Hi, I'd like us to build a palletizing cobot: a robot arm with its gripper and controls, as one station that stands between two pallets. It's for small packing plants where people still stack heavy cartons by hand and walk past the line all day. Figure on 300 stations a year, at a build cost of about 24,000 euros each.

It has to carry 35 kg at the flange, gripper included, reach 1650 mm and do 10 cartons a minute. The cartons are closed, 450 x 300 mm and up. Pallets are 800 or 1000 mm wide and 1200 long, loaded to 1.6 m including the pallet, and the station must notice when one is missing. Some infeed conveyors slope by up to 10 degrees, not always the same way, so it has to pick square to that. If somebody hits the stop, neither arm nor carton may come down.

Space is tight: no more than 750 mm between the two pallets. Keep the whole thing under 550 kg so a normal forklift can place it on the concrete. Plants give us one single-phase 230 V, 32 A supply. There's carton dust everywhere. Customers swap grippers, so the tool face must be ISO 9409-1-80-6-M8. How you make it and who supplies it is up to you.

---

**1. What the carton asks of the arm**

The drawn gripper comes to nearly 7 kg and leaves 28 kg for the carton; my sums keep 29 kg, to be safe. I limit carton acceleration to 3 m/s², so the grip must hold 29 x (9.81 + 3) = 371 N. At full reach the payload alone puts 35 x 9.81 x 1.65 = 567 N m on the shoulder. With the arm's own weight I estimate 1000 N m at rest and 1360 N m in a lift or a stop on the brake.

**2. Six axes, because the infeed slopes**

A four-axis palletizing arm is cheaper, but keeps its tool plumb. A 10 degree slope in any direction needs free tilt as well as position and turn, so I use six axes: base, three parallel pitch axes, wrist yaw and tool roll. The lengths are 825 + 685 + 140 = 1650 mm.

The upper arm stands 190 mm beside the forearm. Between the tubes' faces that leaves 190 - 57 - 55 = 78 mm, so the tubes clear each other. The wrist doesn't clear the upper arm, so the controller's zones must keep the arm from folding flat.

**3. Shoulder height from the top layer**

The cups hang 604 mm below the wrist pitch axis. On a 1.6 m stack that axis must be at 2204 mm. From a floor-mounted arm with its shoulder at 500 mm this is 1704 mm up, more than the 1510 mm from shoulder to wrist. A lifting column would solve it with a seventh axis. A fixed pedestal with the shoulder at 1389 mm does it without one.

The worst carton is 300 x 450 mm in the pallet's far rear corner, 1256 mm from the base axis. There the cups still rise to about 1810 mm.

**4. A stiff pedestal inside a light cabinet**

Sheet metal thick enough to carry the arm would be heavy and costly. Instead a 200 x 200 x 8 steel column carries it, and the 2 mm cabinet only encloses. At 1534 N m the column's top tilts by 1534000 x 982 / (210000 x 37.8 million) = 0.0002 rad, or 0.3 mm at full reach, ignoring the window and the joints.

The gap between pallets keeps the main feet 560 mm apart. They resist tipping with (500 + 29) x 9.81 x 0.28 = 1450 N m, hardly more than the 1360 N m of a stop. Ballast with a margin of 1.5 would bring the loaded station to 1360 x 1.5 / (9.81 x 0.28) = 743 kg. So the feet have lugs for M12 floor anchors. I don't count on the pallet guides' feet.

**5. One joint pattern in three sizes**

Every joint has a frameless motor, a strain-wave gear, a roller output bearing, a spring-applied brake and two encoders round a hollow shaft. Six separate designs would lose the shared parts that the cost aim needs.

| Axis | Motor x ratio x 0.8 | Rated / peak, N m | Brake, N m |
|---|---|---|---|
| Shoulder | 8.5 x 160 | 1088 / 1534 | 1600 |
| Base, elbow | 5.4 x 120 | 518 / 802 | 780 |
| Wrist, three axes | 1.75 x 100 | 140 / 204 | 300 |

- The shoulder motor is shut in, so I keep its air-gap shear under 16 kPa: 8.5 / (2π x 0.048² x 0.040) = 14.7 kPa.
- The elbow needs an estimated 480 N m.
- The base drives only inertia, but its bearing takes all of the shoulder's torque as tilt. It gets the elbow's gear on a double-row bearing rated at about 2000 N m.
- The shoulder adapter holds by friction. Ten M10 at 25 kN give 10 x 25 x 0.15 x 49 = 1838 N m, above drive and brake. But a torque wrench can leave a quarter less preload, and 1379 N m is below the drive's peak and the brake, so it needs a friction shim or more screws before release. So do the elbow's and the wrist's adapters, which would then hold 786 N m against a peak of 802, and 229 N m against a brake of 300.

**6. Castings at the joints, tubes between them**

Billet housings would be mostly chips, and die-casting tools are hard to repay at 300 a year. Sand-cast A356-T6 with turned seats suits the volume, and one wrist housing serves three times.

The links are 6061 tubes, bonded and cross-pinned to turned ends. The upper arm is 114.3 x 6, with its end bored to 103.5: 1534000 / 48000 = 32 MPa, pin holes apart. One of these lies on the most stressed side and trebles that to 96 MPa, about the fatigue strength of 6061-T6, so its pin has to move toward the neutral side.

**7. Gripping by counted suction**

Clamps need room between cartons, so I lift by the top. Two bars carry 24 cups of 48 mm within 225 x 408 mm, inside the smallest carton. Each cup has a 1.7 mm restrictor, so one open cup doesn't lose the vacuum. The switch closes at -40 kPa, which I expect only with twelve or more cups sealed: 12 x 0.00181 x 40000 = 870 N against 371 N.

**8. Cables inside, hose outside**

Two power cores and one data cable run from board to board through the hollow shafts. The first two joints twist the heavy cores, so these are torsion cable in loops, tied down behind their lugs. The 36 mm vacuum hose can't pass the shafts and is strapped outside.

On a stop the drives brake the arm. After 0.5 s the safety relay drops the motor bus and the control rail, and the brakes close. The vacuum valve is open to the pump when unpowered.

**Making**

- Sand cast, then machined: base and joint housings.
- Turned 6061: gear cases, motor housings, end shields, adapters, tube ends, tool flange.
- Turned, hardened and ground 42CrMo4: rotor shafts.
- Turned C45 and 304: output hubs and output shafts.
- Laser cut and bent DC01: cabinet and console. The cabinet's two halves are one part.
- Welded S235: box-tube frame, pedestal, floor plate and head plate. The mounting plate is ground and bolted on.
- Moulded: ABS lids and caps, silicone bands over the radial screws.
- Welded 6061 stem and foot, sawn 6063 extrusions: gripper.
- Cut NBR: gaskets against dust.
- Bought: motors, gears, bearings, brakes, encoders, pump and its battery supply, cups, switchgear, safety scanners, locks and feet.

**Assembly and service**

1. Weld the frame; fit pallet guides, feet and sensors.
2. Mount backplate and pump, then lower the finished cabinet over the pedestal.
3. Fit skirt and mounting plate.
4. Build each joint on the bench. Press its output dowel into the loose bearing, with an anvil under the inner ring, so the rollers take no force.
5. Screw each module into its casting.
6. Lower the arm's plug down the pedestal, mate it through the hand window and bolt the base down.
7. Add shoulder, upper arm, forearm and wrist, plugging and tying cables before each lid closes.
8. Fit gripper and hose; zero the axes and test the stop.

Four doors reach the electrics and pump, but only 120 mm lies between a shut door and the pallet, so that side's pallet must be taken out first. Each joint's board lies under its own lid or cap.

**Check against the brief**

- 35 kg at 1650 mm: not shown yet. On estimated masses the shoulder takes about 1000 of 1088 N m at rest, and the elbow 480 of 518. This margin is slim, so both must be worked out from the drawn pieces, and a motor enlarged if it falls short.
- 10 cartons a minute: to be tested, and only possible with nobody near the arm. A quarter turn at 1.25 m takes at least 2 x √(1.96 / 3) = 1.6 s, and more once the sideways acceleration is counted, so two leave under 2.8 s for lifting and gripping.
- Cartons from 450 x 300: met; the gripper is 408 x 225.
- 1.6 m stacks: met, 1.81 m at the far corner.
- Missing pallets: two sensors per side face the pallet's blocks; to be tested.
- 10 degree slope: met. With its centre 750 mm below the wrist pitch axis and 140 mm out, the tilted carton gives 29 x 9.81 x 0.268 = 76 N m, and the rest brings it to about 100 of 140 N m at rest. A lift at 3 m/s² makes that 131 of the peak 204.
- 750 mm between pallets: met, 650 mm.
- 550 kg: met without the pump's battery supply; the drawn pieces add up to about 500 kg. The 20 mm under the frame takes no forks, so the forklift has to lift by slings on four M16 eye bolts. The floor plate has their holes; how the slings clear cabinet and arm has to be worked out.
- 230 V, 32 A: met without the pump's battery supply; 24 + 5 + 1 = 30 A. Whether its charger keeps to the 2 A left is to be checked.
- Tool face: met for threads, recess and dowel. On the recess's floor the panel socket's flange would leave only 4.5 of the 6 mm depth in the middle, so it is sunk 6 - 4.5 = 1.5 mm into that floor.
- Stop: met for the arm, whose brakes exceed the held loads: 1600 to 1000, 780 to 480 and 300 to 100 N m. How the cups hold in a hard stop, and how long after a power cut, is to be tested. For the carton in a power cut the need is missed: a cut stops the pump and the carton comes down once the cups have leaked, so before release the pump and its control need a battery supply with an alarm and its own isolator. Its running time, its place in the cabinet and its wiring have to be worked out, and it eats into the 50 kg left under the weight limit.
- People walking past: missed so far. The safety board limits speed and force; contact forces are to be tested. At full pace carton and gripper reach √(3 x 1.25) = 1.9 m/s and carry 35 x 1.9² / 2 = 63 J, too much for a force limit to soften, so no station ships without safety scanners that slow the arm before anyone is within its reach; the safety socket can only stop it, so they need an input on the safety board. Where they must stand to see past loaded pallets, and how far out they must slow the arm, has to be worked out. The contact tests set that slow speed, and the pace drops while people are near.
- Dust: gaskets and filters fitted; to be tested.
- Cost: not costed; parts and hours must be added up against the 24,000 euros before release. Shared joints, sand castings, repeated sheet parts and no lifting axis serve it.

Four things aren't in the model yet: the pump's battery supply with alarm and isolator, the safety scanners with their input on the safety board, the output adapters' friction shims or added screws, and the new place of the upper arm's pin.

Weak spots still open:

- The base bearing's tilt rating is scaled from a single-row one and needs its maker's confirmation, or a larger bearing.
- Travel limits are in software only, so the safety board has to guard them, or the joints need hard stops.
- The controller must hold the carton level, keep to 3 m/s² and slow the base at long reach.
- A carton that covers fewer than twelve cups isn't lifted, however light; 450 x 300 mm covers all 24.

design.py (build123d, millimetres) builds the pieces and their assembly, and ends with product, the parts list, where each made piece names the folder of its shop programs. Its other words: bodies: what moves as one, the first standing still; joins: how the copies of a body hold; joints: a tree, each at 0 in the pose drawn; stops: copies that meet at the end of a range; couples: gears, screws, belts and cables; cables: drawn only; order: each copy with the way it comes from, and how far; show: about six seconds of the product at work; yearly: how many are made in a year; spec: the ratings, loads, sizes and flows of such a product; drives: what moves each axis; tools: tool points with their payload. Part 1 of 6:

FILE: design.py
"""Six-axis collaborative palletizer, 35 kg, 1650 mm: arm, suction gripper, control cabinet and base frame."""

import math
from collections import defaultdict
from functools import cache
from typing import NamedTuple

from build123d import *


class Sizes:
    """A named list of sizes."""

    def __init__(self, **sizes):
        self.__dict__.update(sizes)


# ---------------------------------------------------------------- standard parts and fits
PITCH = {3: 0.5, 4: 0.7, 5: 0.8, 6: 1, 8: 1.25, 10: 1.5, 12: 1.75, 14: 2, 16: 2}
TAP_DRILL = {3: 2.5, 4: 3.3, 5: 4.2, 6: 5, 8: 6.8, 10: 8.5, 12: 10.2, 14: 12, 16: 14}
CLEAR = {3: 3.4, 4: 4.5, 5: 5.5, 6: 6.6, 8: 9, 10: 11, 12: 13.5, 14: 15.5, 16: 17.5, 24: 26}
HEAD = {3: 5.5, 4: 7, 5: 8.5, 6: 10, 8: 13, 10: 16, 12: 18, 14: 21}  # ISO 4762
KEY = {3: 2.5, 4: 3, 5: 4, 6: 5, 8: 6, 10: 8, 12: 10, 14: 12}
COUNTERBORE = {3: 6.5, 4: 8, 5: 9.5, 6: 11, 8: 14, 10: 17, 12: 20}
NUT = {4: (7, 3.2), 6: (10, 5.2), 12: (18, 10.8), 16: (24, 14.8), 24: (36, 21.5)}  # ISO 4032: across flats, height
G18, G14, G34 = (9.7, 0.907), (13.2, 1.337), (26.4, 1.814)  # ISO 228 pipe threads: diameter, pitch
SLIP, BOND, K5 = 0.04, 0.06, 0.01  # pilot's play, glue gap, bearing seat; all on the shaft
GEAR_FIT, G6 = 0.02, 0.02  # play of the pilots that centre a gear's mesh; of a bearing's outer ring in aluminium
REAMED_SLIP, DRILLED_SLIP = 0.03, 0.1  # a dowel is tight in one piece, and has so much play in the other
PIN_SHANK = (6, 9)  # of the diamond pin: diameter, length
TUBE_BOND, SEAL_PLAY, FLANGE_PLAY = 0.2, 0.15, 0.6  # glue gap at a tube's turned end, play beside an O-ring, room round a flange
GASKET, SQUEEZE = 1, 0.2  # flat gaskets
EDGE = 0.5  # lead-in chamfer
STOCK, OVER, PRINT = 2.5, 7, 30  # castings: machining stock, overlength of the raw shape, length of a core print
DRAFT = 1.5

# ---------------------------------------------------------------- the station
FRAME_FOOT, FRAME_TUBE, FLOOR_T = 20, (50, 100, 4), 10  # clear of the floor, box tube, floor plate
FLOOR = FRAME_FOOT + FRAME_TUBE[1] + FLOOR_T
TOP, HALF = 1100, 185  # cabinet: height of its top, half its width
FRONT, KNEE, SEAM, REAR, DROP = -1070, -725, -545, 645, 138  # along the cabinet; fall of the console
MIDDLE = (SEAM + REAR) / 2
SLOPE = math.degrees(math.atan2(DROP, KNEE - FRONT))
SHEET, BEND_R = 2, 4
BEND_OUT = SHEET + BEND_R
FOOT_FLANGE, FOOT_SCREW_X = 39, 213
CABINET_SCREWS, CONSOLE_SCREWS = (-573, 0, 573), (-1030, -810, -585)
ROOF_HOLE = (228, 380)  # under the skirt
CONSOLE_FLANGE = 20
FLOOR_PLATE = (630, -1090, 725)  # width, front and rear edge
RAIL_X, RAIL_Y, CROSS_Y = 225, (-1080, 655), (-1040, -96, 96, 615)  # frame tubes
FEET = [(x, y) for x in (-280, 280) for y in (-1050, 590)]
STAND = Sizes(m=24, pitch=3, high=160, pad=80, anchor=65)  # each foot has a lug for an M12 floor anchor, which points forward, clear of the pallets
GUIDE_STAND = Sizes(m=16, pitch=2, high=150, pad=50, anchor=50)  # pad and lug lie wholly behind the guide's face
LIFTING_EYES = [(x, y) for x in (-280, 280) for y in (-800, 450)]  # holes for M16 eye bolts
# A pallet lies in the corner between a side guide and a pallet guide.
SIDE_GUIDE = Sizes(t=10, high=60, front=-560, length=1050, lead_in=60)  # flat bar on the floor plate's edge, short of the rear foot's nut
PALLET_X = FLOOR_PLATE[0] / 2 + SIDE_GUIDE.t
GUIDE = Sizes(length=1150, high=100, deep=50, wall=6, start=1, y=668, bolts=(60, 260), foot=(1100, 30))
# From the side guide: the sensors face the corner block and the middle block of an 800 and of a 1000 pallet (EN 13698-1 and -2)
PALLET_SENSOR = Sizes(along=(50, 450), sunk=2, length=40)
COLUMN, COLUMN_WALL, GUSSET = 200, 8, (140, 260)  # pedestal
WINDOW = Sizes(x=-46, z=830, w=64, h=160, trim=3)  # in the pedestal's front: a hand reaches in for the arm's plug
HEAD_PLATE = (216, -132, 232, 20)  # width, front and rear edge, thickness
PLATE_W, PLATE_FRONT, PLATE_REAR, PLATE_T, PLATE_TOP = 252, -155, 286, 24.5, TOP + 57  # mounting plate, ground from 25
PLATE_BOLTS = [(x, y) for x in (-88, 88) for y in (-116, 116, 212)]
SKIRT_SCREW_Z, SKIRT_SCREW_PITCH, SKIRT_STRIP, PLEATS = PLATE_TOP - 12, 85, 10, 7
HOSE_D, HOSE_PORT, HOSE_LEVEL, HARNESS_HOLE = 36, (-40, 178), 44, 86  # the port lies behind the base; the arm's plug passes the hole
CONDUIT = Sizes(d=16, x=-130, high=20, hole=25.5, clamps=(450, 150, -200, -820))  # guards the mains lead as far as the isolator

DOOR = Sizes(w=515, h=860, deep=20, rim=15, corner=16, gap=76, z=600, lock=(44, 315), pull=(58, 34, 88), hinges=(-300, 300))
DOOR_OPENING = (55, 22, 30)  # inside the door's hinge edge, latch edge and ends
LIP, DOOR_SEAL = 15, (10, 4.5)  # height of the lip round the opening; the foam strip that it presses
PIN = (7, 14.5)  # concealed hinge pin from the door's edge and from the wall
PANEL_RIM, PANEL_LAP, PANEL_BOTTOM, PANEL_LOCK = 12, 7, 170, 20
SIDE_PANEL = Sizes(front=-1040, knee=-819, rear=-570, top=1031, low=946, locks=(914, 210))
FRONT_PANEL = Sizes(w=300, top=952, locks=(918, 210), isolator=(-24, 846), stop=(46, 846))
VENT = Sizes(y=-704, z=918, size=136, cut=122, deep=10, louvres=10)
PAN = Sizes(w=310, start=42, end=366, high=14, r=2)  # console panel, measured down the slope
SCREEN = Sizes(w=252, h=240, s=175, cut=(232, 216), glass=(238, 214), view=(200, 166), shift=7)
BUTTON_S, BUTTON_PITCH, BUTTON_STROKE, PANEL_HOLE = 337, 42, 3, 22.5  # IEC 60947-5-1 mounting hole
LAMP = Sizes(x=115, y=-628, foot=(52, 66), screws=(38, 52), hub=37, knuckle=(40, 26), pivot=(12, 3), rib=3, neck=(18, 34, 42), length=184)
SOCKETS = {"mains": (-110, 260, 56), "network": (-145, 360, 24), "conveyor": (100, 260, 16), "safety": (140, 360, 16),
           "exhaust": (0, 720, 32.5)}  # rear wall: x, z, hole
REAR_FANS, SHELL_BOLTS = (560, 880), [(x, z) for x in (-167, 167) for z in (300, 620, 940)]
BACKPLATE = Sizes(t=4, front=-525, top=1010, flange=60, rails=(800, 520), rail=370, screws=(-490, -300), stays=(410, 680))
PUMP = Sizes(y=405, feet=(160, 240))

# ---------------------------------------------------------------- the arm's axes
YAW = -3
BASE_SEAM, SHOULDER_RISE = TOP + 189, 100
UPPER_ARM, FOREARM, WRIST = 825, 685, 140
ARM_OFFSET, FOREARM_OFFSET = 210, 20  # of the two tubes from axis 1
Z2 = BASE_SEAM + SHOULDER_RISE
Z3 = Z2 + UPPER_ARM
GAP = 1  # between two links

# ---------------------------------------------------------------- joint modules
# Motor side: z = 0 at the motor housing's front face, the output toward +z.
# recess is how deep the front end turns lie in the housing's wall; arch is how high the bus cable rises over the board, and how far it leans into its socket.
SMALL = Sizes(name="small", wall=14, recess=0, turns=5, stack=32, shield=8, brake=16, bearing=(30, 42, 7), seal=(40, 4), tail_bearing=(15, 21, 4),
              shaft_end=28, shaft_bore=19, nose=12, cam_hub=8.5, clip=(26.6, 1.5), rotor_bore=34, tube=(16, 11), tube_front=27, hub_neck=19.5,
              brake_d=58, brake_pcd=50, brake_screw=(3, 16, 6), disc_d=44, ring_d=33, lead=(32, 3.5), spacer=12,
              board_d=76, board_hole=16, stud=(29, 5.5), nut_socket=9, phases=(4.6, 2.15), plug=(5, 15, 14), bus=(28, 35), arch=(15, 3.5), bridges=16.5, wire=3.5)
LARGE = Sizes(name="large", wall=16, recess=8, turns=7, stack=40, shield=9, brake=19, bearing=(40, 52, 7), seal=(52, 5), tail_bearing=(25, 32, 4),
              shaft_end=38, shaft_bore=30, nose=18, cam_hub=13.5, clip=(36, 1.75), rotor_bore=46, tube=(28, 20), tube_front=42, hub_neck=32,
              brake_d=84, brake_pcd=74, brake_screw=(4, 20, 6.5), disc_d=64, ring_d=43, lead=(46.5, 6.5), spacer=15,
              board_d=104, board_hole=30, stud=(32, 7), nut_socket=11, phases=(8.2, 4.4), plug=(8.4, 24, 18), bus=(40, 22), arch=(18, 0), bridges=25, wire=7)
SPACER, BOARD_T, BRACKET_T, WAVE_SPRING = 12, 1.6, 1.5, 1
AIR_GAP = 0.5
ROTOR = Sizes(rim=6, web=6, hub=4, room=1.5)  # a large rotor is a rim of magnets and iron on a web; its front end runs round the bearing's boss, with so much room
FUSE = Sizes(w=13, length=30, high=14, angle=255)
SPACER_ANGLE, BUS_IN, ENCODER_LEAD, BRAKE_LEAD = 90, 152, 120, 245  # angles from the neck
SPLINE = Sizes(root=5, tip=8, teeth=12, wide=4, play=0.1)  # of the brake's hub; root and tip are so much over the shaft
HEAT_SINK = Sizes(under_board=3.5, floor=2.5, screws=(3, 16, 4, 95), sunk=22.5, notch_from=40, notch_r=6, notches=((180, 28), (ENCODER_LEAD, 14), (BRAKE_LEAD, 14)))
# A 16 mm2 core lies so high over the board, is straight over its lug's length, and is tied down so far from its stud.
CORE = Sizes(high=8.5, lug=22, tie=26, bend=22, loops={1: 150, -1: 180}, away=50)  # the loops and the onward lugs set off at these angles from the neck
TIE = Sizes(w=4.8, t=1, pad=(12, 16), slot=(5.4, 2))
GAP_PAD = Sizes(length=30, w=15, t=1.5, along=4)  # one on each half bridge's two switches
for m in (SMALL, LARGE):
    m.z_wall = -m.wall
    m.z_collar = m.z_wall - 1 - m.turns
    m.z_stack = m.z_collar + m.recess
    m.z_stack_end = m.z_stack - m.stack
    m.z_shield = m.z_stack_end - m.turns - 1
    m.z_brake = m.z_shield - m.shield
    m.z_back = m.z_brake - m.brake
    m.z_hub = m.z_back + 3
    m.z_board = m.z_back - 2 - m.spacer
    m.z_bracket = m.z_board - BOARD_T - SPACER

# Gear side: z = 0 at the housing's end face. Diameters and bolt circles are those of cup-type strain-wave sets, sizes 25, 40 and 50.
# Screws are (thread, length, count, bolt circle); all are of class 12.9 and set with thread locker.
# Where head or thread bears on aluminium they are tightened to 1.2 (M3), 2.8 (M4), 5.5 (M5), 10 (M6), 22 (M8), 50 (M10) and 75 N m (M12), no more.
# The output adapters' screws, whose threads are in steel, get 13 (M6), 26 (M8) and 50 N m (M10): their grip carries the joint's torque.
# The bearings of size 40 are as wide as the flange, and the flange screws hold them. There the stack screws come from the rear and hold
# the circular spline alone. In size 50 they come from the front and end in the spline. In both, the motor has screws of its own.
J25 = Sizes(name="25", size="25", motor=SMALL, ratio=100, d=85, race=60, bearing_w=16, case_l=24, case_bore=68, spline_w=10, cup=62, boss=(40, 20, 5),
            flange=(105, 8), hub_flange=(42, 3, 1.5), stator=(70, 63, 48), adapter=(94, 17, 22), dowel=5, flange_dowel=4, link_dowel=4, wide=False, rows=(0,),
            stack_screws=(4, 50, 8, 75), stack_sunk=7, cup_screws=(6, 16, 8, 30), flange_screws=(4, 16, 12, 96), output_screws=(6, 16, 8, 47),
            shield_screws=(3, 14, 4, 78), radial=(5, 16, 8, 7), lead_d=2.4, brake="Small")
J40 = Sizes(name="40", size="40", motor=LARGE, ratio=120, d=135, race=118, bearing_w=24, case_l=34, case_bore=108, spline_w=17, cup=100, boss=(64, 32, 7),
            flange=(158, 12), hub_flange=(68, 5, 2.5), stator=(115, 105, 76), adapter=(138, 20, 36), dowel=8, flange_dowel=6, link_dowel=5, wide=True, rows=(0,),
            stack_screws=(6, 25, 12, 120), stack_sunk=6.5, cup_screws=(10, 25, 8, 50), flange_screws=(6, 40, 12, 147), output_screws=(8, 20, 10, 86),
            shield_screws=(4, 16, 4, 125), motor_screws=(5, 80, 4, 125), holding_screw=(4, 25), radial=(6, 16, 12, 9), lead_d=4.4, brake="Medium")
J50 = Sizes(name="50", size="50", motor=LARGE, ratio=160, d=170, race=120, bearing_w=28, case_l=40, case_bore=135, spline_w=22, cup=126, boss=(80, 40, 8),
            flange=(193, 12), hub_flange=(82, 5, 2), stator=(150, 138, 96), adapter=(158, 20, 44), dowel=10, flange_dowel=6, link_dowel=5, wide=False, rows=(0,),
            stack_screws=(8, 70, 12, 150), stack_sunk=13, cup_screws=(14, 30, 8, 60), flange_screws=(6, 25, 16, 182), output_screws=(10, 25, 10, 98),
            shield_screws=(4, 16, 6, 160), motor_screws=(5, 80, 6, 160), radial=(6, 16, 16, 9), lead_d=5.4, brake="Large")
# Axis 1 takes all of the shoulder's torque as tilt: at full load and reach 1000 N m at rest, 1360 N m in a lift or a stop on the brake, 1534 N m at the peak.
# It has the size 40 drive on a bearing with two full rows of rollers, back to back, which is rated 2000 N m.
J40B = Sizes(**vars(J40) | dict(name="40B", race=141, bearing_w=34, rows=(8, -8), flange=(176, 12), flange_screws=(6, 50, 16, 165), output_screws=(8, 30, 12, 116),
                                holding_screw=(4, 35)))
RACE_OUT, PILOT, MOTOR_PILOT, O_RING = 3, 3, 2, 1.5  # the inner ring stands proud; depth of the pilots in gear case and motor housing; cord
GROOVE = (2, 1.15, 6)  # width, depth, distance behind the flange
for j in (J25, J40, J40B, J50):
    j.z_case = -1 - j.bearing_w
    j.z_seat = j.z_case - j.flange[1]
    j.z_spline = j.z_case - j.case_l
    j.z_motor = j.z_spline - j.spline_w
    j.z_boss = j.z_case - j.boss[2]
    j.z_face = GAP + j.adapter[1]
    j.z_stack_heads = j.z_motor + j.stack_sunk if j.wide else -1 - j.stack_sunk
    j.z_flange_heads = -1.5 - j.flange_screws[0] if j.wide else j.z_case
    j.pilot = j.race + 15 if j.wide else j.case_bore

# ---------------------------------------------------------------- castings
# Ribbed housings: barrel along z, neck along +x at z = -drop. back, corner and flat shape the ribbed bulge on -x.
# seat is the joint whose adapter the neck takes.
SHOULDER = Sizes(joint=J40B, seat=J50, r=91, length=212, drop=SHOULDER_RISE, neck=111, neck_r=88, blend=8, back=117, corner=36, flat=34,
                 bulge=(24, 42), wall=6, ribs=(6, 11), band=18, lid=(20, 16), lid_screw=4)
ELBOW = Sizes(joint=None, seat=J40, r=80, length=232, drop=140, neck=99, neck_r=77, blend=8, back=99, corner=38, flat=31,
              bulge=(15, 42), wall=6, ribs=(6, 10), band=18, lid=(18, 14), lid_screw=4)
WRIST_BOX = Sizes(joint=J25, seat=J25, r=56, length=154, drop=68, neck=WRIST - 68 - GAP, neck_r=54, blend=5, back=66, corner=24, flat=18,
                  bulge=(28, 42), wall=5, ribs=(4, 9), band=14, lid=(15, 11), lid_screw=3)
RIB_D, RIB_DEPTH, LID_WALL, LID_DRAFT, BOSS_IN, BOSS_L = 5, 2, 3, 2, 8, 16
BAND_T, BAND_STRETCH = 1.5, 1.2
NOSE = Sizes(r=54, bore=J25.adapter[0], deep=36, way=76, screws=(5, 16, 16, 7))  # the elbow's socket for the forearm
# Round-ended housings of the upper arm; neck is the distance to the face that the tube is screwed to.
BALL_L = Sizes(joint=J50, mouth=101, r=106, length=226, dome=75, drop=98, neck=122, neck_r=86, blend=9, wall=7, cap=18, opening=66,
               neck_deep=28, pilot=120, screws=(8, 20, 12, 154), dowel=(6, 150), way=(15, 7, 9.5), gasket_r=69)
BALL_M = Sizes(joint=J40, mouth=84, r=88, length=220, dome=57, drop=90, neck=104, neck_r=72, blend=10, wall=6, cap=17, opening=58,
               neck_deep=22, pilot=104, screws=(6, 35, 12, 130), dowel=(6, 210), way=(15, 5, 7.5), gasket_r=58)
CAP_SCREW, CAP_LAND = 3, 1.5
# Each ledge is cored out where the power cores bend. way is its width at the ledge's inner face and at its floor, and its depth; the arm root's runs on through the ledge
CORE_WAY_ANGLE = 56
BASE = Sizes(d=176, foot=(248, 22), wall=8, deck_hole=44, bolts=(12, 30, 8, 218), dowel=10, clamp_angle=-56, clamp_r=116)
BASE.high = BASE_SEAM - GAP - PLATE_TOP
BASE_SOCKET = Sizes(d=46, pitch=1.5, deep=20, plug=70, collar=4, ring=(54, 4, 27), gland=(26, 16))  # on the backplate, facing the pedestal's window

# ---------------------------------------------------------------- tubes and tool
UPPER_TUBE, FORE_TUBE = (114.3, 6), (110, 4)
UPPER_BORE, UPPER_NECK, FORE_BORE = 103.5, 113.3, 103  # the tubes' ends are turned, to clean up the extrusion
CROSS_PIN = (5, 10, 20)  # two spring pins clock each bonded joint and back up its glue: diameter, length, length in the collar
ARM_FOOT = Sizes(t=13, flare=12, spigot=50)
COLLAR = Sizes(high=30, floor=6)
END_COLLAR, END_SPIGOT = 4, 40
UPPER_TUBE_START = BALL_L.neck + ARM_FOOT.t + ARM_FOOT.flare
UPPER_TUBE_L = UPPER_ARM - UPPER_TUBE_START - BALL_M.neck - COLLAR.floor
FORE_TUBE_L = FOREARM - ELBOW.drop - WRIST_BOX.neck - 2 * END_COLLAR
TOOL = Sizes(d=100, high=55, recess=(50, 6), screws=(8, 20, 6, 80), dowel=8)  # ISO 9409-1-80-6-M8
TOOL_SOCKET = Sizes(hole=20.5, flange=(26, 1.5), length=18, plug=(15, 36))  # M12, in the recess's floor
STEM = Sizes(flange=(98, 14), sunk=8.5, hub=(58, 10), tube=(40, 5), length=348, gusset=(42, 48, 6), gusset_r=60, lead_hole=(14, 230))
STEM_ENDS = Sizes(bore=31, spigot=60, root=1.5, way=16, tenon=(38, 10))  # the flange's spigot in the tube, the tube's tenon in the foot
FOOT = Sizes(w=150, front=-64, rear=84, t=12, port=46, passage=18, o_ring=(22, 3), groove=(4, 2.3), screws=(-50, -20, 20, 72))
MANIFOLD = Sizes(length=140, w=35, high=16, channel=(131, 27, 6))
BAR = Sizes(w=112, h=40, length=392, x=56.5, top=3, bottom=6, side=3, rib=(26, 10), keel=(9, 21), post=10, cap=5, ports=(-172, -132), grooves=(19, 30))
CUPS = Sizes(across=56, along=66, count=6, d=48, high=42, fitting=14, restrictor=1.7)
STRAP_T = 1.5
BUCKLE = Sizes(w=26, wire=3)
STRAPS = Sizes(upper=260, collar=672, fore=(160, 575), stem=(118, 274), wide=32, narrow=26)


# ================================================================ features that many pieces share
class Holes(NamedTuple):
    """A pattern of like holes. Each place is the middle of a mouth, and the hole runs along its -z."""
    name: str
    places: list
    d: float
    depth: float
    tap: float = 0
    pitch: float = 0
    tap_depth: float = 0
    counterbore: tuple = ()
    countersink: float = 0
    ream: float = 0


UP, DOWN = Location(), Rot(180, 0, 0)
SINK = 0.4  # a countersunk head lies so far under a round face


def circle(pcd, count, z, facing=UP, start=0.0):
    return [Rot(0, 0, start + 360 * k / count) * Pos(pcd / 2, 0, z) * facing for k in range(count)]


def bolt_circle(screws, z, facing=UP, between=False):
    return circle(screws[3], screws[2], z, facing, 180 / screws[2] if between else 0)


def radial(d, count, z):
    return circle(d, count, z, Rot(0, 90, 0), 180 / count)


def tapped(name, places, m, length):
    deep = math.ceil(length + 1.5 * PITCH[m] + 0.1)
    return Holes(name, places, TAP_DRILL[m], deep + math.ceil(2 * PITCH[m]), m, PITCH[m], deep)


def tapped_through(name, places, m, wall, pitch=0):
    pitch = pitch or PITCH[m]
    core = TAP_DRILL[m] if PITCH.get(m) == pitch else round(m - pitch, 1) if m < 14 else round(2 * (m - pitch)) / 2
    return Holes(name, places, core, wall + 2 * pitch + 1, m, pitch, wall + 2 * pitch)


def clearance(name, places, m, wall, sunk=0):
    return Holes(name, places, CLEAR[m], wall + 0.5, counterbore=(COUNTERBORE[m], sunk) if sunk else ())


def countersunk(name, places, m, wall):
    return Holes(name, places, CLEAR[m], wall + 0.5, countersink=2.24 * m + 2 * SINK)


def reamed(name, places, d, depth, slip=False):
    return Holes(name, places, d - 0.2, depth, ream=d + REAMED_SLIP * slip)


def slip_holes(name, places, d, depth):
    """For a dowel that only clocks, beside a pilot."""
    return Holes(name, places, d + DRILLED_SLIP, depth)


def pin_holes(d, z, angles, depth):
    """For cross pins, from the outside of a round piece."""
    return Holes("cross pins", [Rot(0, 0, angle) * Pos(d / 2, 0, z) * Rot(0, 90, 0) for angle in angles], CROSS_PIN[0], depth)


def hole_shape(h):
    r = (h.ream or h.d) / 2
    point = [(r, -h.depth), (0, -h.depth - r * math.tan(math.radians(31)))]
    if h.tap:
        mouth = [(h.tap / 2, 0), (h.tap / 2, -h.tap_depth), (r, -h.tap_depth)]
    elif h.counterbore:
        mouth = [(h.counterbore[0] / 2, 0), (h.counterbore[0] / 2, -h.counterbore[1]), (r, -h.counterbore[1])]
    elif h.countersink:
        mouth = [(h.countersink / 2, 0), (r, r - h.countersink / 2)]
    else:
        mouth = [(r, 0)]
    return Solid.revolve(Face(Wire.make_polygon([(x, 0, z) for x, z in [(0, 0), *mouth, *point]])), 360, Axis.Z).rotate(Axis.Z, 35)


def drill(*patterns):
    """Cuts hole patterns into the part that is being built."""
    for h in patterns:
        with Locations(*h.places):
            add(hole_shape(h), mode=Mode.SUBTRACT)


def half_section(*corners):
    """The half section of a round piece from its corners: (diameter, z), with a chamfer as a third number or a radius as a fourth."""
    with BuildSketch() as section:
        outline = [(c[0] / 2, c[1]) for c in corners]
        Polygon(*outline, align=None)
        for c, at in zip(corners, outline):
            if len(c) > 2:
                corner = section.vertices().sort_by_distance(at)[0]
                chamfer(corner, c[2]) if c[2] else fillet(corner, c[3])
    return Plane.XZ * section.sketch


def ring_section(bore, d, z0, z1):
    return half_section((bore, z0), (d, z0), (d, z1), (bore, z1))


def block(x0, x1, y0, y1, z0, z1, mode=Mode.ADD):
    with Locations(((x0 + x1) / 2, (y0 + y1) / 2, (z0 + z1) / 2)):
        Box(abs(x1 - x0), abs(y1 - y0), abs(z1 - z0), mode=mode)


def rod(d, z0, z1, at=UP, mode=Mode.ADD):
    with Locations(at * Pos(0, 0, (z0 + z1) / 2)):
        Cylinder(d / 2, abs(z1 - z0), mode=mode)


def hexagon(flats, z0, z1, mode=Mode.ADD):
    with BuildSketch(Plane.XY.offset(z0)) as outline:
        RegularPolygon(flats / 2, 6, major_radius=False)
    extrude(outline.sketch, z1 - z0, mode=mode)


def turned(section, *patterns):
    with BuildPart() as piece:
        revolve(section, Axis.Z)
        drill(*patterns)
    return piece.part


def frame(origin, x, z):
    return Location(Plane(origin=origin, x_dir=x, z_dir=z))


class Fold(NamedTuple):
    """A bend that starts at the edge a-b, with the sheet on its right. The leaf is drawn with x from a and y from the bend's end."""
    a: tuple
    b: tuple
    angle: float
    leaf: Sketch

    @property
    def edge(self):
        return frame(self.a, Vector(self.b) - Vector(self.a), (0, 0, 1))


class Blank(NamedTuple):
    """A sheet-metal piece: the face that stays flat, from z = 0 up, and its bends."""
    t: float
    face: Sketch
    folds: tuple = ()
    r: float = BEND_R


def folded(blank, *patterns):
    with BuildPart() as piece:
        extrude(blank.face, blank.t, dir=(0, 0, 1))
        for fold in blank.folds:
            centre = blank.t + blank.r if fold.angle > 0 else -blank.r
            length = math.dist(fold.a, fold.b)
            root = Face(Wire.make_polygon([(0, 0, 0), (length, 0, 0), (length, 0, blank.t), (0, 0, blank.t)]))
            revolve(fold.edge * root, Axis((0, 0, centre), (math.copysign(1, fold.angle), 0, 0)).located(fold.edge), abs(fold.angle))
            leaf = fold.edge * Pos(0, 0, centre) * Rot(fold.angle, 0, 0) * Pos(0, 0, -centre)
            extrude(leaf * fold.leaf, blank.t, dir=Plane(leaf).z_dir)
        drill(*patterns)
    return piece.part


def panel(x0, x1, y0, y1, r=0, holes=(), windows=()):
    """A rectangle with corner radius r, less round holes (x, y, d) and windows (x0, x1, y0, y1, r)."""
    with BuildSketch() as outline:
        for k, (a, b, c, d, radius) in enumerate([(x0, x1, y0, y1, r), *windows]):
            with Locations(((a + b) / 2, (c + d) / 2)):
                mode = Mode.SUBTRACT if k else Mode.ADD
                RectangleRounded(b - a, d - c, radius, mode=mode) if radius else Rectangle(b - a, d - c, mode=mode)
        for x, y, d in holes:
            with Locations((x, y)):
                Circle(d / 2, mode=Mode.SUBTRACT)
    return outline.sketch


def rounded(corners, r):
    with BuildSketch() as outline:
        Polygon(*corners, align=None)
        if r:
            fillet(outline.vertices(), r)
    return outline.sketch


def inset(corners, by):
    """The corners of an anticlockwise outline, with each side moved in."""
    points, moved = [Vector(c) for c in corners], []
    for before, here, after in zip(points[-1:] + points, points, points[1:] + points[:1]):
        a, b = [Vector(-v.Y, v.X).normalized() for v in (here - before, after - here)]
        corner = here + (a + b) * (by / (1 + a.dot(b)))
        moved.append((corner.X, corner.Y))
    return moved


# ================================================================ standard parts
@cache
def make_cap_screw(m, length):
    with BuildPart() as screw:
        revolve(half_section((0, -length), (m, -length, min(0.12 * m, 0.6)), (m, 0), (HEAD[m], 0), (HEAD[m], m, 0.1 * m), (0, m)), Axis.Z)
        hexagon(KEY[m], 0.45 * m, m, Mode.SUBTRACT)
    return screw.part


@cache
def make_countersunk_screw(m, length):
    with BuildPart() as screw:
        revolve(half_section((0, -length), (m, -length, 0.1 * m), (m, -0.62 * m), (2.24 * m, 0), (0, 0)), Axis.Z)
        hexagon({5: 3, 6: 4, 12: 8}[m], -0.44 * m, 0, Mode.SUBTRACT)
    return screw.part


@cache
def make_button_screw(m, length):
    d, high = {4: (7.6, 2.2), 8: (14, 4.4)}[m]
    with BuildPart() as screw:
        revolve(half_section((0, -length), (m, -length, min(0.12 * m, 0.6)), (m, 0), (d, 0), (d, 0.15 * high), (0.8 * d, 0.6 * high), (0.45 * d, high), (0, high)), Axis.Z)
        hexagon({4: 2.5, 8: 5}[m], 0.4 * high, high, Mode.SUBTRACT)
    return screw.part


@cache
def make_nut(m):
    with BuildPart() as nut:
        hexagon(NUT[m][0], 0, NUT[m][1])
        rod(m, 0, NUT[m][1], mode=Mode.SUBTRACT)
    return nut.part


@cache
def make_dowel(d):
    """Ground to m6, which is tight in a reamed hole, and set with retaining compound; drawn at its nominal size"""
    return turned(half_section((0, 0), (d, 0, 0.5), (d, 2 * d, 0.5), (0, 2 * d)))


@cache
def make_diamond_pin(d):
    """DIN 6321 C. Its head is relieved along x, so that it takes up the error in the pitch of two holes; its shank is pressed in with retaining compound."""
    shank, long = PIN_SHANK[0] + 0.02, PIN_SHANK[1]
    with BuildPart() as pin:
        revolve(half_section((0, -long), (shank, -long, 0.5), (shank, 0), (d, 0), (d, d, 1), (0, d)), Axis.Z)
        with BuildSketch():
            Rectangle(2 * d, 2 * d)
            Polygon((0.35 * d, 0), (0, 0.7 * d), (-0.35 * d, 0), (0, -0.7 * d), align=None, mode=Mode.SUBTRACT)
        extrude(amount=d, mode=Mode.SUBTRACT)
    return pin.part


@cache
def make_spring_pin(length):
    """ISO 8752, as it sits in its hole."""
    d = CROSS_PIN[0] + 0.04
    with BuildPart() as pin:
        revolve(half_section((d - 2, 0), (d, 0, 0.4), (d, -length, 0.4), (d - 2, -length)), Axis.Z)
        block(0, d, -0.2, 0.2, -length, 0, Mode.SUBTRACT)
    return pin.part


@cache
def make_spacer(length):
    with BuildPart() as spacer:
        hexagon(5.5, 0, length)
        rod(3, -6, 0)
        rod(3, length - 7, length, mode=Mode.SUBTRACT)
    return spacer.part


def bearing_ring(size, outer):
    """The row of balls, which holds the two rings together, is drawn as a bead on the inner ring"""
    bore, d, wide = size
    ring, ball = 0.32 * (d - bore), 0.27 * (d - bore)
    with BuildPart() as piece:
        revolve(ring_section(d - ring, d, 0, wide) if outer else ring_section(bore, bore + ring, 0, wide), Axis.Z)
        with Locations((0, 0, wide / 2)):
            Torus((bore + d) / 4, ball / 2 + 0.05 * outer, mode=Mode.SUBTRACT if outer else Mode.ADD)
    return piece.part


# ================================================================ joint modules: bought parts
def stack_grip(j):
    """How far the stack screws reach into the motor housing of size 25, or the gear case of size 40."""
    return j.stack_screws[1] - abs(j.z_stack_heads - (j.z_spline if j.wide else j.z_motor))


def stack_screw_places(j, z):
    return bolt_circle(j.stack_screws, z, DOWN if j.wide else UP)


def motor_screw_places(j, z, facing=DOWN):
    """Midway between two stack screws."""
    return circle(j.motor_screws[3], j.motor_screws[2], z, facing, 180 / j.stack_screws[2])


def flange_grip(j):
    """How far the flange screws reach into the casting."""
    return j.flange_screws[1] - j.z_flange_heads + j.z_seat


def flange_dowel(j, z):
    return circle(j.flange_screws[3], 1, z)


def holding_screw_places(j, z):
    """Two screws keep a wide bearing on its gear case until the module is in its casting."""
    return circle(j.flange_screws[3], 2, z, start=90)


def dowel_place(j, z, facing=UP):
    return circle(j.output_screws[3], 1, z, facing, 180 / j.output_screws[2])


def link_dowel(j, z, facing=UP):
    """Between a spigot's end and its socket's floor: a link goes on in one position only."""
    return circle(j.adapter[0] - 4 - j.link_dowel, 1, z, facing, 90)


def output_sunk(j):
    return 0 if j is J40B else j.output_screws[0] + 0.5


def cup_screw_holes(j):
    """Through the output hub into the bearing."""
    m = j.cup_screws[0]
    return clearance("cup screws", bolt_circle(j.cup_screws, j.z_boss - j.hub_flange[1], DOWN, True), m, j.hub_flange[1])


def inner_ring_threads(j):
    front = j.output_screws[1] - (j.z_face - output_sunk(j) - RACE_OUT)
    rear = j.cup_screws[1] - j.boss[2] - j.hub_flange[1]
    return [tapped("output", bolt_circle(j.output_screws, RACE_OUT), j.output_screws[0], front),
            tapped("cup", bolt_circle(j.cup_screws, j.z_case, DOWN, True), j.cup_screws[0], rear)]


@cache
def make_output_bearing_outer(j):
    """Sealed roller bearing, outer ring, with a pilot for the gear case."""
    pilot = j.pilot - GEAR_FIT
    if j.wide:
        d, neck = j.flange[0] - FLANGE_PLAY, j.flange_screws[3] - COUNTERBORE[j.flange_screws[0]]
        outside = [(neck, -1, EDGE), (neck, j.z_flange_heads), (d, j.z_flange_heads, EDGE), (d, j.z_case)]
        holes = [clearance("flange", bolt_circle(j.flange_screws, j.z_flange_heads, between=True), j.flange_screws[0], j.z_flange_heads - j.z_case),
                 clearance("holding", holding_screw_places(j, j.z_flange_heads), j.holding_screw[0], j.z_flange_heads - j.z_case)]
    else:
        outside = [(j.d, -1, EDGE), (j.d, j.z_case)]
        holes = [clearance("stack", bolt_circle(j.stack_screws, -1), j.stack_screws[0], j.bearing_w, j.stack_sunk)]
    return turned(half_section((j.race + 0.6, -1), *outside, (pilot, j.z_case), (pilot, j.z_case - PILOT, 0.3), (j.race + 0.6, j.z_case - PILOT)), *holes)


@cache
def make_output_bearing_inner(j):
    middle, bore = (j.z_case - 1) / 2, j.boss[1] - 4 * j.wide
    hollow = [(j.race - 16, j.z_case), (j.race - 16, j.z_case + 7), (j.boss[0] + 6, j.z_case + 7), (j.boss[0] + 6, j.z_case)] if j.wide else []
    pilot = [(j.boss[1], j.z_case + 5), (bore, j.z_case + 5)] if j.wide else []
    races = [corner for row in j.rows for corner in ((j.race, middle + row + 2), (j.race - 4, middle + row), (j.race, middle + row - 2))]
    section = half_section((bore, RACE_OUT, EDGE), (j.race, RACE_OUT, EDGE), *races, (j.race, j.z_case), *hollow, (j.boss[1], j.z_case, EDGE), *pilot)
    return turned(section, *inner_ring_threads(j), reamed("dowel", dowel_place(j, RACE_OUT), j.dowel, j.dowel + 1))


def spline_threads(j):
    motor = [tapped_through("motor", motor_screw_places(j, j.z_motor), j.motor_screws[0], j.spline_w)] if j.motor is LARGE else []
    return motor + ([tapped_through("stack", stack_screw_places(j, j.z_spline), j.stack_screws[0], j.spline_w)] if j is J50 else [])


@cache
def make_circular_spline(j):
    pilot, rear = j.case_bore - GEAR_FIT, j.z_motor - MOTOR_PILOT + 0.1
    section = half_section((j.cup + 0.4, j.z_spline + PILOT), (pilot, j.z_spline + PILOT, 0.3), (pilot, j.z_spline), (j.d, j.z_spline), (j.d, j.z_motor),
                           (pilot, j.z_motor), (pilot, rear, 0.3), (j.cup + 0.4, rear))
    stack = clearance("stack", stack_screw_places(j, j.z_motor if j.wide else j.z_spline), j.stack_screws[0], j.spline_w, j.stack_sunk * j.wide)
    return turned(section, *([] if j is J50 else [stack]), *spline_threads(j))


@cache
def make_flexspline(j):
    boss, bore, thick = j.boss
    section = half_section((bore, j.z_case), (boss, j.z_case), (boss, j.z_boss + 0.8), (j.cup, j.z_boss + 0.8, 0, 2), (j.cup, j.z_motor),
                           (j.cup - 1.6, j.z_motor), (j.cup - 1.6, j.z_boss, 0, 1.2), (bore, j.z_boss))
    return turned(section, clearance("cup", bolt_circle(j.cup_screws, j.z_boss, DOWN, True), j.cup_screws[0], thick))


def flatted_bore(m, z0, z1):
    """The bore of a hub that sits on the rotor shaft's flat."""
    with BuildSketch(Plane.XY.offset(z0)) as bore:
        Circle(m.shaft_end / 2)
        with Locations((m.shaft_end - 1, 0)):
            Rectangle(m.shaft_end, m.shaft_end, mode=Mode.SUBTRACT)
    extrude(bore.sketch, z1 - z0, mode=Mode.SUBTRACT)


@cache
def make_wave_generator(j):
    """The oval cam with its flexible ball bearing, drawn round"""
    d, wide, hub = j.cup - 1.8, j.spline_w - 1, j.motor.cam_hub
    with BuildPart() as cam:
        revolve(half_section((0, 0), (0.76 * d, 0), (0.76 * d, 1.5), (0.94 * d, 1.5), (0.94 * d, 0.5), (d, 0.5), (d, wide), (0.94 * d, wide),
                             (0.94 * d, wide - 1), (0.76 * d, wide - 1), (0.76 * d, wide), (0.66 * d, wide), (0.66 * d, hub), (0, hub)), Axis.Z)
        flatted_bore(j.motor, 0, wide)
    return cam.part


@cache
def make_retaining_ring(m):
    """DIN 471; one locks the wave generator on the shaft, the other the brake hub and the rear bearing."""
    groove, t = m.clip
    with BuildPart() as ring:
        with BuildSketch():
            with Locations((0.7, 0)):
                Circle(groove / 2 + 3)
            with Locations(*[(-groove / 2 - 2.2, y) for y in (-4, 4)]):
                Circle(2.6)
                Circle(1, mode=Mode.SUBTRACT)
            Circle(groove / 2, mode=Mode.SUBTRACT)
            with Locations((-groove / 2, 0)):
                Rectangle(12, 3, mode=Mode.SUBTRACT)
        extrude(amount=t)
    return ring.part


@cache
def make_cable_sleeve(j):
    """Lines the hollow shaft, so that the cables slide on plastic."""
    d, front, tail = j.motor.tube[1], j.z_case + 4, j.z_motor + j.motor.z_back - 9
    return turned(half_section((d - 2, front + 1.5, 1), (d + 6, front + 1.5), (d + 6, front), (d - 0.1, front), (d - 0.1, tail, 0.3), (d - 2, tail, 0.3)))


@cache
def make_stator(j):
    """Laminated stack with its potted end turns."""
    m, (d, turns, bore) = j.motor, j.stator
    front, rear, inside, outside = m.z_stack + m.turns, m.z_stack_end - m.turns, bore + 1, turns - 1
    return turned(half_section((bore, m.z_stack), (inside, m.z_stack), (inside, front, 0, 2), (outside, front, 0, 2), (outside, m.z_stack), (d - BOND, m.z_stack),
                               (d - BOND, m.z_stack_end), (outside, m.z_stack_end), (outside, rear, 0, 2), (inside, rear, 0, 2), (inside, m.z_stack_end), (bore, m.z_stack_end)))


def rim_bore(j):
    return j.stator[2] - 2 * (AIR_GAP + ROTOR.rim)


@cache
def make_rotor(j):
    m, d = j.motor, j.stator[2] - 2 * AIR_GAP
    if not m.recess:
        return turned(ring_section(m.rotor_bore, d, m.z_stack_end, m.z_stack))
    hub, rim, web = m.rotor_bore + 2 * ROTOR.hub, rim_bore(j), m.z_collar - ROTOR.web
    return turned(half_section((m.rotor_bore, m.z_stack_end), (hub, m.z_stack_end), (hub, web), (rim, web), (rim, m.z_stack_end), (d, m.z_stack_end),
                               (d, m.z_stack), (rim, m.z_stack), (rim, m.z_collar), (m.rotor_bore, m.z_collar)))


@cache
def make_rotor_bearing_inner(m):
    return bearing_ring(m.bearing, False)


@cache
def make_rotor_bearing_outer(m):
    return bearing_ring(m.bearing, True)


@cache
def make_wave_spring(m):
    """Presses on the front bearing, which floats, and so preloads both. It is 2.5 high when free, and drawn flat as fitted"""
    return turned(ring_section(m.bearing[1] - 4.5, m.bearing[1] - 0.5, 0, WAVE_SPRING))


def lead_holes(m, z):
    """One for each phase. The leads' crimped contacts pass them, and are then clicked into the plug."""
    return [Pos(x, y, z) * DOWN for x, y in phase_holes(m)]


@cache
def make_lead_sleeve(m):
    return turned(ring_section(m.lead[1] - 0.8, m.lead[1] - 0.1, -m.shield - 1, 2))


@cache
def make_motor_plug(m):
    """The keyed plug on the motor's lead and its socket on the board, drawn as one"""
    w, long, high = m.plug
    with BuildPart() as plug:
        with BuildSketch():
            with Locations((-m.lead[0], 0)):
                Rectangle(w, long)
            chamfer(vertices().group_by(Axis.X)[0], w / 4)
        extrude(amount=-high)
        for x, y in phase_holes(m):
            rod(m.phases[1] - 0.3, 0, BOARD_T, Pos(x, y))
    return plug.part


@cache
def make_wrist_fuse():
    with BuildPart() as holder:
        extrude(panel(-FUSE.w / 2, FUSE.w / 2, -FUSE.length / 2, FUSE.length / 2, 2), FUSE.high)
    return holder.part


@cache
def make_tail_bearing_inner(m):
    return bearing_ring(m.tail_bearing, False)


@cache
def make_tail_bearing_outer(m):
    return bearing_ring(m.tail_bearing, True)


@cache
def make_lip_seal(m):
    shaft, (d, wide) = m.bearing[0] + K5, m.seal
    return turned(half_section((d, 0), (d, wide), (d - 2, wide), (d - 2, 1), (shaft + 3, 1), (shaft + 2, wide - 0.5), (shaft, wide - 1), (shaft + 1.5, 0)))


def o_ring_bore(j):
    return round(j.d - 2 * GROOVE[1], 1)


@cache
def make_o_ring(j):
    with BuildPart() as ring:
        Torus((o_ring_bore(j) + O_RING) / 2, O_RING / 2)
    return ring.part


def spacer_places(m, z):
    return circle(m.brake_pcd, 3, z, DOWN, SPACER_ANGLE)


def brake_screw_places(m, z):
    return circle(m.brake_pcd, 3, z, DOWN, SPACER_ANGLE - 60)


def brake_threads(m):
    return [tapped("spacer", spacer_places(m, m.z_back), 3, 4)]


@cache
def make_brake(m):
    """Spring-applied brake: coil body, armature and pressure plate round the friction disc, drawn released.
    The plate also holds the rear bearing's outer ring. The brake comes off over the encoder's rings."""
    bore, recess, front = m.shaft_end + 10, m.shaft_end + 14, m.z_brake
    section = half_section((bore, front), (m.brake_d, front), (m.brake_d, m.z_back, EDGE), (recess, m.z_back), (recess, m.z_hub + 1), (bore, m.z_hub + 1),
                           (bore, front - 5.4), (m.disc_d + 1, front - 5.4), (m.disc_d + 1, front - 2), (bore, front - 2))
    return turned(section, clearance("screw", brake_screw_places(m, m.z_back), m.brake_screw[0], m.brake, m.brake_screw[2]), *brake_threads(m))


def splines(m, play=0.0):
    with BuildSketch() as teeth:
        with PolarLocations(m.shaft_end / 2, SPLINE.teeth):
            Rectangle(2 * SPLINE.tip, SPLINE.wide + play)
        Circle((m.shaft_end + SPLINE.tip) / 2 + play, mode=Mode.INTERSECT)
        Circle((m.shaft_end + SPLINE.root) / 2 + play)
    return teeth.sketch


@cache
def make_brake_hub(m):
    with BuildPart() as hub:
        rod(m.shaft_end + SPLINE.root, m.z_hub, m.z_brake)
        extrude(Pos(0, 0, m.z_brake - 7) * splines(m), 6)
        flatted_bore(m, m.z_hub, m.z_brake)
    return hub.part


@cache
def make_brake_disc(m):
    """It slides on the hub's splines, so that the armature presses it against the plate and both its faces grip."""
    with BuildPart() as disc:
        rod(m.disc_d, m.z_brake - 5.2, m.z_brake - 2.2)
        extrude(Pos(0, 0, m.z_brake - 7) * splines(m, SPLINE.play), 6, mode=Mode.SUBTRACT)
    return disc.part


@cache
def make_gap_pad():
    """The switches press 0.3 into it."""
    with BuildPart() as pad:
        extrude(panel(-GAP_PAD.length / 2, GAP_PAD.length / 2, -GAP_PAD.w / 2, GAP_PAD.w / 2), GAP_PAD.t)
    return pad.part


@cache
def make_motor_encoder_ring(m):
    with BuildPart() as ring:
        rod(m.ring_d, m.z_back - 5, m.z_back - 1)
        flatted_bore(m, m.z_back - 5, m.z_back)
    return ring.part


@cache
def make_output_encoder_ring(m):
    return turned(ring_section(m.tail_bearing[0], m.shaft_end + 2, m.z_back - 8, m.z_back - 5.5))


@cache
def make_encoder_reader(m):
    """Two read heads in one cap, one over each ring."""
    z, cap = m.z_back, m.ring_d + 5
    section = half_section((m.ring_d + 1.5, z), (m.brake_d, z), (m.brake_d, z - 2), (cap, z - 2), (cap, z - 10.3, 1), (m.board_hole, z - 10.3),
                           (m.board_hole, z - 8.7), (m.ring_d + 1.5, z - 8.7))
    return turned(section, clearance("spacer", spacer_places(m, z - 2), 3, 2))


# ================================================================ joint modules: made parts
def gear_case_section(j):
    """The O-ring lies behind the flange, so that the flange screws stay outside the seal."""
    d, front, rear = j.flange[0] - FLANGE_PLAY, j.z_seat - GROOVE[2] + GROOVE[0] / 2, j.z_seat - GROOVE[2] - GROOVE[0] / 2
    recess = [(j.case_bore, j.z_case - PILOT - 0.5, EDGE), (j.pilot, j.z_case - PILOT - 0.5)] if j.wide else []
    return half_section(*recess, (j.pilot, j.z_case, EDGE), (d, j.z_case, EDGE), (d, j.z_seat, 0.8), (j.d, j.z_seat), (j.d, front), (o_ring_bore(j), front),
                        (o_ring_bore(j), rear), (j.d, rear), (j.d, j.z_spline, EDGE), (j.case_bore, j.z_spline, EDGE))


def gear_case_holes(j):
    flange = [clearance("flange screws", bolt_circle(j.flange_screws, j.z_case, between=True), j.flange_screws[0], j.flange[1]),
              slip_holes("dowel", flange_dowel(j, j.z_case), j.flange_dowel, j.flange[1] + 1)]
    if j.wide:
        return [tapped("stack screws", stack_screw_places(j, j.z_spline), j.stack_screws[0], stack_grip(j)), *flange,
                tapped_through("holding screws", holding_screw_places(j, j.z_case), j.holding_screw[0], j.flange[1])]
    return [clearance("stack screws", stack_screw_places(j, j.z_case), j.stack_screws[0], j.case_l), *flange]


@cache
def make_gear_case(j):
    return turned(gear_case_section(j), *gear_case_holes(j))

def motor_housing_section(j):
    """The front bearing slides in its seat, against the wave spring. A large stator sits on the wall itself."""
    m, (stator, turns, _) = j.motor, j.stator
    step = [] if m.recess else [(turns, m.z_stack), (turns, m.z_wall)]
    seal, seat, web, seal_floor = m.seal[0], m.bearing[1] + G6, m.bearing[1] - 3.6, -MOTOR_PILOT - m.seal[1]
    return half_section((j.case_bore, 0, 0.3), (j.d, 0, EDGE), (j.d, m.z_shield, EDGE), (stator, m.z_shield, EDGE), (stator, m.z_stack), *step,
                        (seat, m.z_wall, EDGE), (seat, m.z_wall + m.bearing[2]), (web, m.z_wall + m.bearing[2]), (web, seal_floor),
                        (seal, seal_floor), (seal, -MOTOR_PILOT, EDGE), (j.case_bore, -MOTOR_PILOT))


def winding_recess(j):
    """The ring groove in a large motor's wall, for the end turns and the rotor's rim: inside and outside diameter, from z, to z."""
    return rim_bore(j) - 2 * ROTOR.room, j.stator[1], j.motor.z_wall, j.motor.z_wall + j.motor.recess


def shield_screw_places(j, z):
    return circle(j.shield_screws[3], j.shield_screws[2], z, DOWN, 180 / j.shield_screws[2])


def motor_housing_holes(j):
    m = j.motor
    if m is LARGE:
        front = clearance("motor screws", motor_screw_places(j, 0, UP), j.motor_screws[0], -m.z_shield)
    else:
        front = tapped("stack screws", stack_screw_places(j, 0), j.stack_screws[0], stack_grip(j))
    return [front, tapped("shield screws", shield_screw_places(j, m.z_shield), j.shield_screws[0], j.shield_screws[1] - m.shield)]


@cache
def make_motor_housing(j):
    with BuildPart() as housing:
        revolve(motor_housing_section(j), Axis.Z)
        if j.motor.recess:
            revolve(ring_section(*winding_recess(j)), Axis.Z, mode=Mode.SUBTRACT)
        drill(*motor_housing_holes(j))
    return housing.part


def end_shield_section(j):
    """Its spigot centres it in the stator's bore, and stops short of the stator.
    The rear bearing is fixed between its lip and the brake, and takes the wave generator's thrust both ways."""
    m, (stator, turns, _) = j.motor, j.stator
    seat, lip, tip = m.bearing[1] + G6, m.bearing[1] - 3.6, m.z_stack_end - 0.5
    return half_section((turns, tip), (stator - SLIP, tip, EDGE), (stator - SLIP, m.z_shield), (j.d, m.z_shield), (j.d, m.z_brake, EDGE),
                        (seat, m.z_brake, EDGE), (seat, m.z_brake + m.bearing[2]), (lip, m.z_brake + m.bearing[2]), (lip, m.z_shield, 0.3), (turns, m.z_shield))


def end_shield_holes(j):
    m = j.motor
    sink = [tapped_through("heat sink screws", bolt_circle(HEAT_SINK.screws, m.z_brake, DOWN, True), HEAT_SINK.screws[0], m.shield)] if m is LARGE else []
    motor = [clearance("motor screws", motor_screw_places(j, m.z_brake), j.motor_screws[0], m.shield)] if m is LARGE else []
    return [clearance("shield screws", shield_screw_places(j, m.z_brake), j.shield_screws[0], m.shield), *motor,
            tapped_through("brake screws", brake_screw_places(m, m.z_brake), m.brake_screw[0], m.shield), *sink,
            Holes("motor leads", lead_holes(m, m.z_brake), m.lead[1], m.shield + 1 + (m.turns + 0.5 if m is SMALL else 0))]


@cache
def make_end_shield(j):
    return turned(end_shield_section(j), *end_shield_holes(j))


def rotor_shaft_seats(m):
    """The ground seats of the seal and the two bearings: from z, to z."""
    return [(m.z_wall - WAVE_SPRING, 0), (m.z_brake + 0.3, m.z_brake + m.bearing[2])]


def rotor_shaft_section(m, to_grind=0.0):
    end, seat, rotor = m.shaft_end - GEAR_FIT, m.bearing[0] + K5 + to_grind, m.rotor_bore - BOND
    shoulder, collar, tail = m.bearing[0] + 2.4, m.rotor_bore + 2, m.z_back - 5
    (front, _), (rear_end, rear) = rotor_shaft_seats(m)
    groove = lambda z0, z1: [(end, z0), (m.clip[0], z0), (m.clip[0], z1), (end, z1)]
    wide = m.clip[1] + 0.1
    return half_section((m.shaft_bore, m.nose, EDGE), (end, m.nose, EDGE), *groove(m.cam_hub + wide, m.cam_hub),
                        (end, 0), (seat, 0, EDGE), (seat, front), (shoulder, front), (shoulder, front - 2, 0, 0.5),
                        (collar, front - 2), (collar, m.z_collar), (rotor, m.z_collar), (rotor, m.z_stack_end, 0.3), (shoulder, m.z_stack_end), (shoulder, rear),
                        (seat, rear), (seat, rear_end, EDGE), (end, rear_end), *groove(m.z_hub, m.z_hub - wide), (end, tail, EDGE), (m.tail_bearing[1] - K5, tail, 0.3),
                        (m.tail_bearing[1] - K5, tail + m.tail_bearing[2]), (m.shaft_bore, tail + m.tail_bearing[2]))


def rotor_shaft_flats(m):
    """One for the wave generator, one for the brake hub and the encoder ring: from z, to z."""
    return [(m.nose, 0), (m.z_back - 5, rotor_shaft_seats(m)[1][0])]


@cache
def make_rotor_shaft(m):
    with BuildPart() as shaft:
        revolve(rotor_shaft_section(m), Axis.Z)
        for z0, z1 in rotor_shaft_flats(m):
            block(m.shaft_end / 2 - 1, m.shaft_end, -m.shaft_end, m.shaft_end, z0, z1, Mode.SUBTRACT)
    return shaft.part


def tube_seat(m):
    return 9 if m is SMALL else 12


def output_hub_section(j):
    """Clamps the flexspline's boss to the output bearing, and carries the output shaft.
    Its edge is rounded, so that the clamping face ends within the boss and leaves the diaphragm free."""
    m, pilot, (d, t, edge) = j.motor, j.boss[1] - GEAR_FIT, j.hub_flange
    back, seat = j.z_boss - t, j.z_motor + m.tube_front
    return half_section((m.tube[1], j.z_case + 4, 1), (pilot, j.z_case + 4, EDGE), (pilot, j.z_boss), (d, j.z_boss, 0, edge), (d, back, EDGE),
                        (m.hub_neck, back), (m.hub_neck, seat - tube_seat(m), 0.3), (m.tail_bearing[0], seat - tube_seat(m), 0.3), (m.tail_bearing[0], seat), (m.tube[1], seat))


def output_hub_holes(j):
    return [cup_screw_holes(j)]


@cache
def make_output_hub(j):
    return turned(output_hub_section(j), *output_hub_holes(j))


def output_shaft_section(m):
    """A thin tube that turns with the output: it shields the cables from the rotor and carries the output encoder's ring."""
    (d, bore), seat, tail = m.tube, m.tail_bearing[0] - SLIP, m.z_back - 8
    shoulder = m.tube_front - tube_seat(m) - 1
    return half_section((bore, m.tube_front, EDGE), (seat, m.tube_front, 0.3), (seat, shoulder), (d, shoulder), (d, m.z_back - 0.4),
                        (seat, m.z_back - 0.4), (seat, tail, 0.3), (bore, tail, EDGE))


@cache
def make_output_shaft(m):
    return turned(output_shaft_section(m))


def output_adapter_section(j):
    """The spigot that the next link is slid onto."""
    d, bore = j.adapter[0] - SLIP, j.adapter[2]
    return half_section((j.race + SLIP, GAP, 0.3), (d, GAP, EDGE), (d, j.z_face, 1), (bore, j.z_face, 2), (bore, RACE_OUT), (j.race + SLIP, RACE_OUT))


def output_adapter_holes(j):
    m, length, count, z = j.radial
    return [clearance("output screws", bolt_circle(j.output_screws, j.z_face), j.output_screws[0], j.z_face - RACE_OUT, output_sunk(j)),
            reamed("dowel", dowel_place(j, j.z_face), j.dowel, j.z_face - RACE_OUT + 1, slip=True),
            reamed("link dowel", link_dowel(j, j.z_face), j.link_dowel, j.link_dowel + 1),
            tapped("radial screws", radial(j.adapter[0] - SLIP, count, GAP + z), m, 13 if j is J40 else 11)]


@cache
def make_output_adapter(j):
    return turned(output_adapter_section(j), *output_adapter_holes(j))


def board_holes(m):
    """As seen from the parts side, which faces the lid."""
    return [(at.position.X, -at.position.Y) for at in spacer_places(m, 0)]


def phase_holes(m):
    """Where the three pins of the motor's socket are soldered."""
    return [(-m.lead[0] * math.cos(angle), m.lead[0] * math.sin(angle)) for angle in (k * m.phases[0] / m.lead[0] for k in (1, 0, -1))]


def bridge_places(m):
    """The middle of each phase's half bridge on the board's underside, and the way that it runs."""
    return {"U": ((3, m.bridges), 0), "V": ((-m.bridges, -1), 270), "W": ((3, -m.bridges), 0)}


@cache
def make_drive_board(m):
    with BuildPart() as board:
        with BuildSketch():
            Circle(m.board_d / 2)
            Circle(m.board_hole / 2, mode=Mode.SUBTRACT)
            with Locations(*board_holes(m)):
                Circle(1.6, mode=Mode.SUBTRACT)
            with Locations(*phase_holes(m)):
                Circle(m.phases[1] / 2, mode=Mode.SUBTRACT)
        extrude(amount=BOARD_T)
    return board.part


Z_SINK = LARGE.z_board + HEAT_SINK.under_board


def heat_sink_section():
    """A cup over brake and encoder. It leads the large boards' 23 W into the end shield, on which it sits with thermal paste."""
    m, bore, floor = LARGE, LARGE.brake_d + 1, Z_SINK + HEAT_SINK.floor
    return half_section((m.board_hole, Z_SINK, EDGE), (m.board_d, Z_SINK, EDGE), (m.board_d, m.z_brake, EDGE), (bore, m.z_brake, EDGE), (bore, floor), (m.board_hole, floor))


def heat_sink_holes():
    return [clearance("screws", bolt_circle(HEAT_SINK.screws, Z_SINK, DOWN, True), HEAT_SINK.screws[0], LARGE.z_brake - Z_SINK - 0.5, HEAT_SINK.sunk),
            Holes("spacers", spacer_places(LARGE, Z_SINK), 7, HEAT_SINK.floor + 0.5)]


@cache
def make_heat_sink():
    with BuildPart() as sink:
        revolve(heat_sink_section(), Axis.Z)
        drill(*heat_sink_holes())
        for angle, wide in HEAT_SINK.notches:  # for the motor's plug and the leads of encoder and brake
            notch = panel(HEAT_SINK.notch_from, LARGE.board_d, -wide / 2, wide / 2, HEAT_SINK.notch_r)
            extrude(Rot(0, 0, angle) * Pos(0, 0, Z_SINK) * notch, LARGE.z_brake - Z_SINK, mode=Mode.SUBTRACT)
    return sink.part
